Chip makers keep telling us that bare dies arrive chipped because the tray stack gaped on the way and the thin ones slid out of their pockets. I want us to offer a spring box for 2-inch waffle packs as a full set: box, ten trays and a cover, 50,000 sets a year. The dies are 2.1 mm square and 0.5 mm thick, one to a pocket, at least 1,200 to a box. The trays go straight into die bonders, so they must be 50.8 mm square and 4 mm high, with one corner cut 3.5 mm.

With the stack closed, I want less than 0.1 mm over any pocket. After six weeks on the shelf it should still be held shut with three times its own weight, and that has to work with stacks half a millimetre tall or short. People load and unload it in gloves, without tools, with less than 20 N and any way round. A 20 N tug must not bring the stack out unless they mean it to. They should see the middle 20 mm square of the top tray without opening anything. The box gets bagged and goes into a padded carton cell of 65 x 65 x 40 mm, at -20 to 60 °C. Keep the empty box under 20 g, as these fly by the thousand.

It all lives in a clean room: static has to drain away from the dies, everything is washed in deionised water, and nothing may trap water or come loose. Our maker is an injection moulder. They'll run a tool with two slides at most, and they have people to trim gates but nobody to assemble anything.

The designer's answer:

**What the stack asks of the box**

Ten nested trays and a cover come to about 29.4 mm high and 78 g. A full load of silicon dies adds 1,440 x 2.2 mm³ x 2.33 mg/mm³ = 7 g, so the stack weighs 0.84 N. Three times that is only 2.5 N, but plastic springs lose force with time, so the box must start far higher. I aim for about 10 N when new. The carton cell leaves 10.6 mm of height for floor, roof and spring travel, so the springs have to lie flat.

The other loads are the 20 N tug and the hand forces. The stack may be 0.5 mm tall or short, so the springs need a long, soft travel.

**Closing 144 pockets at once**

Each tray has a raised field, 45.7 mm square and 1.46 mm high, that enters a recess under the tray above. The recess has 0.15 mm of play a side and is 1.49 mm deep, so its ceiling stands 0.03 mm over the pockets while the rims carry the load. Flat trays with loose lids would need nine more pieces and could slide sideways.

The nested pitch is 2.54 mm. Pockets are 2.4 mm square at the top and 0.7 mm deep, at a pitch of 3.4 mm, which leaves 1 mm walls. Twelve rows of twelve give 144 dies a tray. A thirteenth row would run into the feed ramp described under moulding.

**Loading from the front**

A box with a lid on top is the obvious alternative. Its latches would carry the whole clamp force for weeks and creep along with the springs, and the lid is another piece. With an open front, the force runs from floor to roof through fixed side walls, and the catch only has to stop the stack from sliding out.

The cavity is 52.5 mm wide at the mouth. Half a degree of draft on the long core narrows it, so the trays have 0.86 mm of play a side at the mouth and 0.39 mm at the back wall. Finger notches 9 mm deep in the roof and 11.5 mm deep in the floor let the user pinch the stack, which sits 3.4 mm inside the mouth.

**Springs that are part of the floor**

Steel springs would hold their force better. They would also need fitting by hand, 100,000 a year if there are two to a box, and they are loose metal in a washed product. So the springs are two tongues moulded in the floor.

One tongue in the middle would be simpler, but it would press on the lowest tray's thin floor. A plate 46 mm square and 1.8 mm thick lifts about 0.2 mm under 10 N (0.0116 x 10 x 46² / 1,360), far more than the 0.03 mm ceiling gap. The fields would then bear on each other and the rims could gape. Two leaves under the side rims avoid this.

Each leaf is 18 mm long from root to crest and points to the back, so the stack rides up its bowed back and never meets a free end. The crest stands 2 mm above the stack's seat. I estimate 2.6 N/mm a leaf, including the give of the floor: 2 x 2 mm x 2.6 = 10.4 N. At its neck the leaf is about 7 mm wide and 2.3 mm thick, with a 14 mm arm: 5 N x 14 / (7 x 2.3² / 6) = 11 MPa, or 0.8% strain at a modulus of 1,400 MPa. A tall stack bends it 2.5 mm and makes that 1%. The openings end wide and round to spare the roots.

Below its nominal seat the stack can sink 0.73 mm before it lands on the rear floor.

**Level seats under a drafted roof**

The roof's inside drops 0.47 mm from mouth to back. A cover pressed against it would touch at the rear only. Two low rails, 21.3 mm each side of the middle, run level and bear on the edges of the cover's field. Their noses taper so that the cover runs in under them.

A window 25 mm wide and about 30 mm long lies between the rails. At its rear edge a sprung tab, bent 0.3 mm, adds an estimated 2 N at the cover's rear middle, where the rails do not reach.

**A catch that a tug cannot open**

Friction alone holds 2 x 10.4 N x 0.3 = 6 N, well short of 20 N. A tongue in the rear floor therefore carries a square hook, 1.45 mm high, that snaps up into the lowest tray's recess ahead of its rear rim. The rim's inner face leans 5° and meets the hook's top edge, 3.3 mm above the middle of the tongue's root. A 20 N tug therefore lifts the hook deeper, with 20 x 3.3 - 1.7 x 14 = 42 N·mm. The root, 9 x 2 mm, sees 42 N·mm / 6 mm³ plus 20 / 18, about 8 MPa against a yield near 32 MPa.

To release it, a fingertip in a 15 x 11 mm hole in the back wall presses the tongue's tail down and pushes the stack forward. The trays' feed ramps lie 10 mm off the middle of their side, so the hook finds a clear seat whichever way round the stack goes in.

**Two resins and three tools**

The box is static-dissipative polypropylene, which takes a steady 1% strain. Polycarbonate is stiffer but tends to stress-crack when held strained like this and washed. Walls are 1.8 mm; 3 mm would bring the box to about 23 g.

At 50,000 sets a year, the box, the tray and the cover each get their own injection mould. The box's core draws through the mouth. One slide forms the roof openings, and the other forms the floor openings and the undersides of leaves and catch. The hook's face and the tab's heel cannot be reached by the core, so steel from the rear forms them through the finger hole and a small port above it.

Trays and cover are static-dissipative polycarbonate. It shrinks about 0.6%, or 0.3 mm on 50.8 mm, where polypropylene would shrink 0.8 mm and vary more. Both use straight-pull tools gated on one edge. The step between rim and field is only about 1.1 mm thick and would freeze before the field is packed, so at the gate it becomes a ramp 8 mm wide and 2.1 mm thick. The lowest tray is grey and the other nine are white, from one tool. There are no bought parts.

**Filling a box**

Lay the grey tray on a grounded bench, nest the nine white ones on it with cut corners aligned, and add the cover. Slide the stack in until the catch clicks, check that the rims are closed, and bag the box.

**Check against the brief**

The model that follows still lacks two changes named below, the new stop and the wider leaves. Both, and the two weak spots at the end, hold up release of the box's mould; the trays' mould waits for the buyer's answer on drying.

- Dies: 1,440 a box. Met.
- Bonder outline: 50.8 mm square, 4 mm high, 3.5 mm corner. Met.
- Gap over pockets: 0.03 mm as drawn. Moulded flatness is to be tested.
- Clamp after six weeks: estimated at 4.6 times the stack's weight at room temperature, nearer 3.4 on a short stack. To be tested. Six weeks at 60 °C would bring it under 2.3 N, short of the 2.5 N it needs, a miss if a box is ever stored that hot. The leaves must be widened until a creep test at 60 °C leaves even a short stack 2.5 N; the push home grows with them and must stay under 20 N.
- Stack 0.5 mm tall or short: met for travel. The leaves are then bent 2.5 or 1.5 mm, and the hook still bites 1.45 - 0.5 = 0.95 mm into a short stack. The clamp on a short stack is missed at 60 °C until the leaves are widened.
- Hand force: estimated at 10 N to push home, 13 N with a tall stack, and 3 N on the catch. The wider leaves add to this: under 2.3 N at 60 °C means at most 2.3 x 1.5 / 2 = 1.7 N on a short stack, so they must press at least 2.5 / 1.7 = 1.47 times as hard, and a tall stack then takes about 19 N or more. To be tested in gloves, with the wider leaves and a tall stack.
- Any way round: met. The ramp in the recess starts 6.3 mm off the middle, and the hook ends at 4.7 mm.
- 20 N tug: met by the sum above. To be tested at -20 °C, where polypropylene turns brittle.
- View of the top tray: met, through the window and a clear cover. Ahead of the tab 25 x 28 mm is open, and it reaches past the 20 mm square on every side.
- Carton cell: 56.12 x 56 x 34.98 mm. Met.
- Empty box: about 15 g. Met.
- Washing: nothing can come loose, and the box drains. Missed in the trays, whose blind pockets hold water until they are blown dry. Drain holes too small for a die would hold water as well, so I ask the buyer: may the trays be blown dry after each wash?
- Static: every piece is dissipative. Resistance is to be tested.
- Tooling: two slides and no assembly. Met as drawn; the new stop must keep to both.

One miss I can't accept. A hard knock can open a nominal stack by 0.73 mm and a short one by 1.2 mm, more than a die's thickness, so the padding matters. The box needs a stop that closes up to each stack's own height, as a fixed floor must leave 0.5 mm for a tall one; it has to be worked out and drop-tested, and may cost another piece, which must go in with the stack, as the moulder assembles nothing.

Two weak spots stay open. An unpadded drop on the mouth could bend the catch, so I ask the buyer what fall a full box must survive outside its carton; the tongue must then be sized for it. The roof's front bridge is only 6.5 mm wide at the middle, so an empty box must not be squeezed hard. The bridge must be worked out for a gloved grip before release, and widened if it falls short.

design.py (build123d, millimetres) builds the pieces and their assembly, and ends with product, the parts list, where each made piece names the folder of its shop programs. Its other words: bodies: what moves as one, the first standing still; joins: how the copies of a body hold; joints: a tree, each at 0 in the pose drawn; after: joints that move first; holds_by: the pair that keeps a setting, or hand, or load; lifts_off: kept on by its weight, or free to be pulled out; lifted: off the floor for this move; stops: copies that meet at the end of a range; followers: pushed along until they touch; order: each copy with the way it comes from, and how far; show: about six seconds of the product at work; comes_out: pulls right out; limbs: a latch, tab or flap that bends as part of its piece; yearly: how many are made in a year; spec: the ratings, loads, sizes and flows of such a product.

FILE: design.py
"""Spring box that clamps ten 2-inch waffle packs and their cover."""
from math import atan, degrees, radians, sqrt, tan

from build123d import *


# Trays and cover: 2-inch waffle pack, 50.8 square and 4 high. The rims seat on each other and carry the clamp
TRAYS = 10
TRAY, TRAY_H, RIM_H, TRAY_R, BLEND_R = 50.8, 4, 2.54, 0.6, 0.2
FIELD, NEST_PLAY, LID_GAP = 45.7, 0.15, 0.03  # the field nests in the recess above, just under its ceiling
FIELD_H = TRAY_H - RIM_H
RECESS, RECESS_H = FIELD + 2 * NEST_PLAY, FIELD_H + LID_GAP
RIM_DRAFT, NEST_DRAFT, POCKET_DRAFT = 1, 5, 7
CUT_CORNER = 3.5  # keys the stack at the rear left
FEED_W, FEED_FOOT, FEED_SLOPE = 8, 23.2, 30  # at the gate the step is a ramp, a full wall that packs the field
FEED_Y = 10  # gate and ramp lie beside the catch's seat, whichever way round the stack goes in
RELIEF_W, RELIEF_H, RELIEF_D, RELIEF_SLOPE, RELIEF_PITCH = 3.5, 0.3, 0.8, 20, 18.5
POCKETS, POCKET_PITCH = 12, 3.4
POCKET, POCKET_H = 2.4, 0.7  # for dies of 2.1 x 2.1 x 0.5

# Box
WIDTH, DEPTH, HEIGHT, WALL, FLOOR = 56.12, 56, 34.98, 1.8, 2
DRAFT, OPENING_DRAFT, SHUT_DRAFT = 0.5, 2, 3
OUTER_R, INNER_R, LIP_R = 1.1, 0.5, 0.7
FRONT, BACK = -DEPTH / 2, DEPTH / 2 - WALL  # BACK: the face that stops the stack
SIDE, ROOF = WIDTH / 2 - WALL, HEIGHT - WALL  # the inside at the mouth
NOTCH_R, NOTCH_CORNER, ROOF_NOTCH_D, FLOOR_NOTCH_D = 12, 2, 9, 11.5
NOTCHES = [(0, FRONT + FLOOR_NOTCH_D - NOTCH_R, 0), (0, FRONT + ROOF_NOTCH_D - NOTCH_R, HEIGHT)]
WINDOW_W, WINDOW_FRONT, WINDOW_BACK, WINDOW_BOW, WINDOW_R = 25, -14, 16.5, 1.5, 2.5
SLIT = 1.3

# The stack in the box; leaves and catch also take one that is 0.7 shorter or taller
STACK_Y, STACK_Z = BACK - TRAY / 2, 3.2
COVER_Z = STACK_Z + TRAYS * RIM_H

# Low round rails under the roof: level seats for the edges of the cover's field
RAIL_X, RAIL_R, RAIL_Z = 21.3, 0.6, COVER_Z + TRAY_H
RAIL_NOSE, RAIL_RAMP = -26, 6

# Sprung tab in the roof, whose toe presses on the cover above the catch
TAB_W, TAB_L, TAB_NOSE, TAB_R = 5.6, 9, 1, 1
TOE_W, TOE_RAMP, TOE_LAND, TOE_PRELOAD = 2.4, 1.5, 0.5, 0.3
TAB_ROOT, TAB_TIP, TAB_X = WINDOW_BACK + TAB_L, WINDOW_BACK - TAB_NOSE, (TAB_W + SLIT) / 2
TOE_Z, HEEL = RAIL_Z - TOE_PRELOAD, TAB_TIP + TOE_RAMP + TOE_LAND
PORT_W, PORT_H, PORT_Z = 3, 1.5, 32.9  # the toe's heel is moulded through the back wall

# Bowed leaf springs in the floor, under the middle of the lowest tray's side rims
LEAF_L, LEAF_LAND, LEAF_EDGE, LEAF_TIP_W, LEAF_TIP_T, CREST_R = 18, 2, 24.7, 5, 1.8, 3
PRELOAD = 2  # the leaves stand as moulded: the stack bends each this far, with about 5 N
LEAF_ROOT, LEAF_TIP, LEAF_TOP = STACK_Y - LEAF_L, STACK_Y + LEAF_LAND, STACK_Z + PRELOAD
PAD, PAD_L, PAD_RAMP = 2.35, 5, 3  # thickens the root, and with the rear floor stops the stack in a knock
SPINE_W, SPINE_LIFT, SPINE_RAMP = 20, 0.3, 9  # the floor between the leaves is relieved underneath, as it sags with them
INNER_END, INNER_END_R, OUTER_END_R = -10, 1.5, 3  # the openings end wide and round, so that the roots last
OPENING_H, SLIDE_STEP = LEAF_TOP + 0.5, 0.05  # the openings run out in the walls with a small step
LEAF_X = SPINE_W / 2 + INNER_END_R

# Catch in the floor: its square hook snaps up into the lowest tray's recess, ahead of the rear rim
CATCH_L, CATCH_W, CATCH_H, CATCH_PLAY = 14, 9, 1.45, 0.5
HOOK_LAND, HOOK_SLOPE, HOOK_R, TAIL_T = 0.8, 28, 1, 0.9
HOOK_Y, HOOK_Z = STACK_Y + RECESS / 2 - CATCH_PLAY, STACK_Z + CATCH_H
CATCH_ROOT, CATCH_X = HOOK_Y - CATCH_L, (CATCH_W + SLIT) / 2
FINGER_W, FINGER_H, FINGER_R = 15, 11, 2.5  # a fingertip in the back wall presses the catch's tail down


def slope(angle):
    return tan(radians(angle))


def lean(y):
    """How far the draft has drawn a wall in at y."""
    return (y - FRONT) * slope(DRAFT)


def make_room():
    """The inside of the box: a 2-inch waffle nest with 0.4 of play a side at the back."""
    with BuildPart() as room:
        with BuildSketch(Plane.XZ.offset(-FRONT)):
            with Locations((0, FLOOR)):
                Rectangle(2 * SIDE, ROOF - FLOOR, align=(Align.CENTER, Align.MIN))
        extrude(amount=FRONT - BACK, taper=DRAFT)
        fillet(room.edges() - room.edges().group_by(Axis.Y)[0], INNER_R)
    return room.part


def make_floor_openings():
    """What frees the leaves and the catch from below."""
    spine, run_out = SPINE_W / 2, OPENING_H * slope(OPENING_DRAFT) + SLIDE_STEP
    with BuildPart() as openings:
        # Round the leaves and beside the catch
        with BuildSketch() as plan:
            wall = SIDE + run_out
            Polygon((spine, INNER_END), (spine + 2 * INNER_END_R, INNER_END), (LEAF_EDGE - LEAF_TIP_W, LEAF_TIP), (LEAF_EDGE, LEAF_TIP),
                    (LEAF_EDGE, STACK_Y - LEAF_LAND), (wall - 3 * OUTER_END_R, LEAF_ROOT), (wall - lean(LEAF_ROOT), LEAF_ROOT),
                    (wall - lean(BACK), BACK + run_out), (spine, BACK + run_out), align=None)
            fillet(plan.vertices().group_by(Axis.X)[0] + plan.vertices().group_by(Axis.X)[1], INNER_END_R)
            fillet(plan.vertices().group_by(Axis.Y)[0], OUTER_END_R)
            SlotCenterPoint((CATCH_X, (CATCH_ROOT + DEPTH / 2) / 2), (CATCH_X, CATCH_ROOT), SLIT)
        extrude(amount=OPENING_H, taper=OPENING_DRAFT)
        # Under a leaf
        with BuildSketch(Plane.YZ.offset(LEAF_X)):
            with BuildLine():
                under_tip = (LEAF_TIP + run_out, LEAF_TOP - LEAF_TIP_T)
                TangentArc((LEAF_ROOT, 0), under_tip, tangent=(SPINE_RAMP, SPINE_LIFT))
                Polyline(under_tip, (LEAF_TIP + run_out, 0), (LEAF_ROOT, 0))
            make_face()
        extrude(amount=LEAF_EDGE + SLIT / 2 - LEAF_X)
        # Under the floor between the leaves, and under the catch
        with BuildSketch(Plane.YZ):
            Polygon((LEAF_ROOT, 0), (BACK, 0), (CATCH_ROOT, SPINE_LIFT), (LEAF_ROOT + SPINE_RAMP, SPINE_LIFT), align=None)
        extrude(amount=LEAF_X)
        with BuildSketch(Plane.YZ):
            Polygon((CATCH_ROOT, 0), (DEPTH / 2, 0), (DEPTH / 2, STACK_Z - TAIL_T), (CATCH_ROOT, SPINE_LIFT), align=None)
        extrude(amount=CATCH_X)
        mirror(about=Plane.YZ)
    return openings.part


def make_ports():
    """The openings in the back wall: the finger hole, which runs in to the hook's face, and the port behind the toe."""
    with BuildPart() as ports:
        reach = DEPTH / 2 - HOOK_Y
        with BuildSketch(Plane.XZ.offset(-DEPTH / 2)):
            with Locations((0, STACK_Z - reach * slope(OPENING_DRAFT))):
                RectangleRounded(FINGER_W, FINGER_H, FINGER_R, align=(Align.CENTER, Align.MIN))
        extrude(amount=reach, taper=OPENING_DRAFT)
        reach = DEPTH / 2 - HEEL
        flare, rise = reach * slope(SHUT_DRAFT), reach * slope(DRAFT)
        with Locations((0, HEEL, PORT_Z + rise)):
            Wedge(PORT_W, reach, PORT_H, -flare, -flare, PORT_W + flare, PORT_H + rise, align=(Align.CENTER, Align.MIN, Align.MAX))
    return ports.part


def make_box():
    with BuildPart() as box:
        # Shell: the sides and roof are drafted, the underside stands level
        back = lean(DEPTH / 2)
        Wedge(WIDTH, DEPTH, HEIGHT, back, 0, WIDTH - back, HEIGHT - back, align=(Align.CENTER, Align.CENTER, Align.MIN))
        fillet(box.edges() - box.edges().group_by(Axis.Y)[0], OUTER_R)
        add(make_room(), mode=Mode.SUBTRACT)

        # Finger notches in roof and floor, and the rounded lip of the mouth
        with Locations(*NOTCHES):
            Cylinder(NOTCH_R, HEIGHT / 2, mode=Mode.SUBTRACT)
        fillet(box.edges().filter_by(Axis.Z).group_by(Axis.Y)[0].filter_by_position(Axis.X, -NOTCH_R, NOTCH_R), NOTCH_CORNER)
        lip = [edge for face in box.faces().filter_by_position(Axis.Y, FRONT - 1, FRONT + FLOOR_NOTCH_D + 1) for edge in face.edges()]
        fillet([edge for edge in lip if lip.count(edge) == 1], LIP_R)

        # Roof window, with the tab at its rear edge
        with BuildSketch(Plane.XY.offset(HEIGHT)) as window:
            with BuildLine():
                side = WINDOW_W / 2
                Polyline((side, WINDOW_FRONT), (side, WINDOW_BACK), (-side, WINDOW_BACK), (-side, WINDOW_FRONT))
                ThreePointArc((-side, WINDOW_FRONT), (0, WINDOW_FRONT + WINDOW_BOW), (side, WINDOW_FRONT))
            make_face()
            fillet(window.vertices(), WINDOW_R)
            with Locations((-TAB_X, WINDOW_BACK), (TAB_X, WINDOW_BACK)):
                SlotOverall(2 * TAB_L, SLIT, rotation=90)
            with Locations((0, TAB_TIP)):
                RectangleRounded(TAB_W, TAB_L, TAB_R, align=(Align.CENTER, Align.MIN), mode=Mode.SUBTRACT)
        extrude(amount=-WALL - 1, taper=OPENING_DRAFT, mode=Mode.SUBTRACT)

        # The tab's toe
        with BuildSketch(Plane.YZ):
            Polygon((TAB_TIP, ROOF), (TAB_TIP, ROOF - lean(TAB_TIP)), (TAB_TIP + TOE_RAMP, TOE_Z), (HEEL, TOE_Z), (HEEL, ROOF), align=None)
        extrude(amount=TOE_W / 2, both=True)

        # Rails with tapered noses
        for x in -RAIL_X, RAIL_X:
            with BuildSketch(Plane.XY.offset(RAIL_Z + RAIL_R)):
                Polygon((x, RAIL_NOSE), (x + RAIL_R, RAIL_NOSE + RAIL_RAMP), (x + RAIL_R, BACK), (x, BACK), align=None)
            revolve(axis=Axis((x, 0, RAIL_Z + RAIL_R), (0, 1, 0)))

        # The leaves' backs: each grows out of a pad, and is bowed so that the stack presses it flat
        start, end, crest = LEAF_ROOT - PAD_L, LEAF_TIP + SLIT, (STACK_Y, LEAF_TOP)
        pad, root = [(y, PAD + lean(y)) for y in (start + PAD_RAMP, LEAF_ROOT)]
        with BuildSketch(Plane.YZ.offset((LEAF_X + SIDE) / 2), Plane.YZ.offset(-(LEAF_X + SIDE) / 2)) as leaf:
            with BuildLine():
                Polyline(crest, (end, LEAF_TOP), (end, FLOOR), (start, FLOOR), pad, root)
                TangentArc(root, crest, tangent=(1, slope(DRAFT)))
            make_face()
            fillet(leaf.vertices().sort_by_distance(crest)[0], CREST_R)
        extrude(amount=(SIDE - LEAF_X) / 2, both=True)

        # The catch's back, with a short ramp up to the hook. The hook stands above the root, so that a pull draws it in deeper
        crest, ramp = (HOOK_Y - HOOK_LAND, HOOK_Z), CATCH_H / slope(HOOK_SLOPE)
        with BuildSketch(Plane.YZ) as catch:
            Polygon((CATCH_ROOT, FLOOR + lean(CATCH_ROOT)), (CATCH_ROOT, FLOOR), (BACK, FLOOR), (BACK, HOOK_Z), crest,
                    (HOOK_Y - HOOK_LAND - ramp, STACK_Z), align=None)
            fillet(catch.vertices().sort_by_distance(crest)[0], HOOK_R)
        extrude(amount=CATCH_X, both=True)

        # The openings cut leaves, catch and hook to shape
        add([make_floor_openings(), make_ports()], mode=Mode.SUBTRACT)
    return box.part


def outline(size):
    """A square with the cut corner, parallel all round to the tray's edge."""
    with BuildSketch() as square:
        Rectangle(size, size)
        rear_left = square.vertices().group_by(Axis.Y)[-1].sort_by(Axis.X)[0]
        chamfer(rear_left, CUT_CORNER - (TRAY - size) * (1 - 1 / sqrt(2)))
        fillet(square.vertices(), TRAY_R)
    return square.sketch


def make_cover():
    """A tray without pockets."""
    with BuildPart() as cover:
        # Rim
        with BuildSketch(Plane.XY.offset(RIM_H)):
            add(outline(TRAY))
        extrude(amount=-RIM_H, taper=RIM_DRAFT)
        # Raised field
        with BuildSketch(Plane.XY.offset(RIM_H)):
            add(outline(FIELD))
        extrude(amount=FIELD_H, taper=NEST_DRAFT)
        shoulder, top = cover.faces().filter_by(Plane.XY).sort_by(Axis.Z)[-2:]
        fillet(shoulder.inner_wires()[0].edges() + top.edges(), BLEND_R)
        # Recess, whose ceiling shuts the pockets below
        with BuildSketch():
            add(outline(RECESS))
        extrude(amount=RECESS_H, taper=NEST_DRAFT, mode=Mode.SUBTRACT)
        foot, ceiling = cover.faces().filter_by(Plane.XY).sort_by(Axis.Z)[:2]
        fillet(foot.edges() + ceiling.edges(), BLEND_R)
        # Feed ramp at the right side: cut from the field, and filled in the recess with the nest's play
        for z, play, mode in (RIM_H, 0, Mode.SUBTRACT), (0, NEST_PLAY, Mode.ADD):
            with BuildSketch(Plane.XZ.offset(-FEED_Y)):
                x = FEED_FOOT + play
                Polygon((x, z), (x, z + RECESS_H), (x - RECESS_H / slope(FEED_SLOPE), z + RECESS_H), align=None)
            extrude(amount=FEED_W / 2 - 2 * play, both=True, mode=mode)
    return cover.part


def make_tray():
    with BuildPart() as tray:
        add(make_cover())
        # Die pockets
        with BuildSketch(Plane.XY.offset(TRAY_H)):
            with GridLocations(POCKET_PITCH, POCKET_PITCH, POCKETS, POCKETS):
                Rectangle(POCKET, POCKET)
        extrude(amount=-POCKET_H, taper=POCKET_DRAFT, mode=Mode.SUBTRACT)
        # Three shallow reliefs under each edge
        with BuildSketch(*[Plane.XZ.rotated((0, 0, turn)).offset(TRAY / 2) for turn in range(0, 360, 90)]):
            with GridLocations(RELIEF_PITCH, 0, 3, 1):
                Trapezoid(RELIEF_W, RELIEF_H, RELIEF_SLOPE, align=(Align.CENTER, Align.MIN))
        extrude(amount=-RELIEF_D, mode=Mode.SUBTRACT)
    return tray.part


if __name__ == "__main__":
    box, tray, cover = make_box(), make_tray(), make_cover()
    assembly = Compound(children=[
        Location((0, 0, 0)) * box,  # Box-1
        Location((0, STACK_Y, STACK_Z)) * tray,  # Grey tray-1
        *[Location((0, STACK_Y, STACK_Z + n * RIM_H)) * tray for n in range(1, TRAYS)],  # White tray
        Location((0, STACK_Y, COVER_Z)) * cover,  # Cover-1
    ])


def limb(name, x, z, root, crest, tip, travel):
    """A tongue of the box between two x, which grows out at height z and whose crest gives way by travel."""
    bend = round(degrees(atan(travel / abs(crest - root))), 1)
    return {"name": name, "of": "Box-1", "at": [sum(x) / 2, root, z], "axis": [-1, 0, 0], "range": [0, bend],
            "box": [[min(x), min(root, tip), z - LEAF_TOP], [max(x), max(root, tip), z + LEAF_TOP]]}


DRAW, LIFT, SPARE = 60, 20, 0.3
STOP_Z = FLOOR + lean(BACK)  # the tallest stack stands on the rear floor
trays = ["Grey tray-1", *[f"White tray-{n}" for n in range(1, TRAYS)]]
leaves = [limb(name, (side * LEAF_X, side * (LEAF_EDGE + SLIT / 2)), FLOOR / 2, LEAF_ROOT, STACK_Y, LEAF_TIP + 1, LEAF_TOP - STOP_Z)
          for name, side in (("left leaf", -1), ("right leaf", 1))]
catch = limb("catch", (-CATCH_X, CATCH_X), FLOOR / 2, CATCH_ROOT, HOOK_Y, DEPTH / 2 + 1, CATCH_H + SPARE)
tab = limb("tab", (-TAB_X, TAB_X), ROOF + WALL / 2, TAB_ROOT - SLIT / 2, HEEL, TAB_TIP - 1, 1.5 * TOE_PRELOAD)
PRESSED = catch["range"][1]
product = {
    "name": "Spring box for 2-inch waffle packs",
    "yearly": 50000,
    # All pieces are static-dissipative, so that the pockets drain through the rims and leaves to the box
    "pieces": {
        "Box": {"folder": "box", "material": "PP ESD", "finish": "black plastic"},
        "Grey tray": {"folder": "tray", "material": "PC ESD", "finish": "#8c9094 plastic"},
        "White tray": {"folder": "tray", "material": "PC ESD", "finish": "#e9e8df plastic"},
        "Cover": {"folder": "cover", "material": "PC ESD", "finish": "clear"},
    },
    "bodies": {"box": ["Box-1"], "stack": trays, "cover": ["Cover-1"]},
    "joins": [[upper, lower, "rests"] for lower, upper in zip(trays, trays[1:])],
    "joints": [
        # The box is held in the hand: a finger presses the catch's tail and starts the stack, which is then pinched at the notches.
        # The stack also rides up onto the leaves, and can sink 0.7 against them
        {"name": "draw", "type": "slide", "on": "box", "moves": "stack", "at": [0, STACK_Y, STACK_Z], "axis": [0, -1, 0],
         "range": [0, DRAW], "comes_out": True, "lifted": True, "holds_by": ["Box-1", "Grey tray-1"], "after": {"catch": PRESSED}},
        {"name": "uncover", "type": "slide", "on": "stack", "moves": "cover", "at": [0, STACK_Y, COVER_Z], "axis": [0, 0, 1],
         "range": [0, LIFT], "lifts_off": True, "comes_out": True, "after": {"catch": PRESSED, "draw": DRAW}},
    ],
    "stops": [{"joint": "draw", "at": 0, "between": ["Grey tray-1", "Box-1"]}],
    "limbs": [*leaves, catch, tab],
    "followers": [*[{"joint": leaf["name"], "between": [leaf["name"], "Grey tray-1"], "toward": -1} for leaf in leaves],
                  {"joint": "tab", "between": ["tab", "Cover-1"], "toward": -1}],
    "order": [
        {"put": ["Box-1"]},
        {"group": "stack", "steps": [{"put": trays[:1]}, *[{"put": [copy], "from": [0, 0, 1], "travel": LIFT} for copy in [*trays[1:], "Cover-1"]]]},
        {"put": ["@stack"], "from": [0, -1, 0], "travel": DRAW},
    ],
    "show": [{"move": {"catch": PRESSED}, "seconds": 0.4}, {"move": {"draw": DRAW}, "seconds": 1.6}, {"move": {"uncover": LIFT}, "seconds": 1.1},
             {"move": {"uncover": 0}, "seconds": 1.1}, {"move": {"draw": 0}, "seconds": 1.6}, {"move": {"catch": 0}, "seconds": 0.2}],
    "spec": {
        "size": [WIDTH, DEPTH, HEIGHT], "grams": 93, "range_c": [-20, 60], "celsius": [-20, 60],
        "loads": [{"joint": "draw", "newtons": 20}],
        "mates": [["Box-1", "waffle nest 50.8", [0, STACK_Y, RAIL_Z], [0, 0, -1]],
                  *[[copy, "waffle 50.8"] for copy in (trays[0], trays[-1], "Cover-1")]],
    },
}
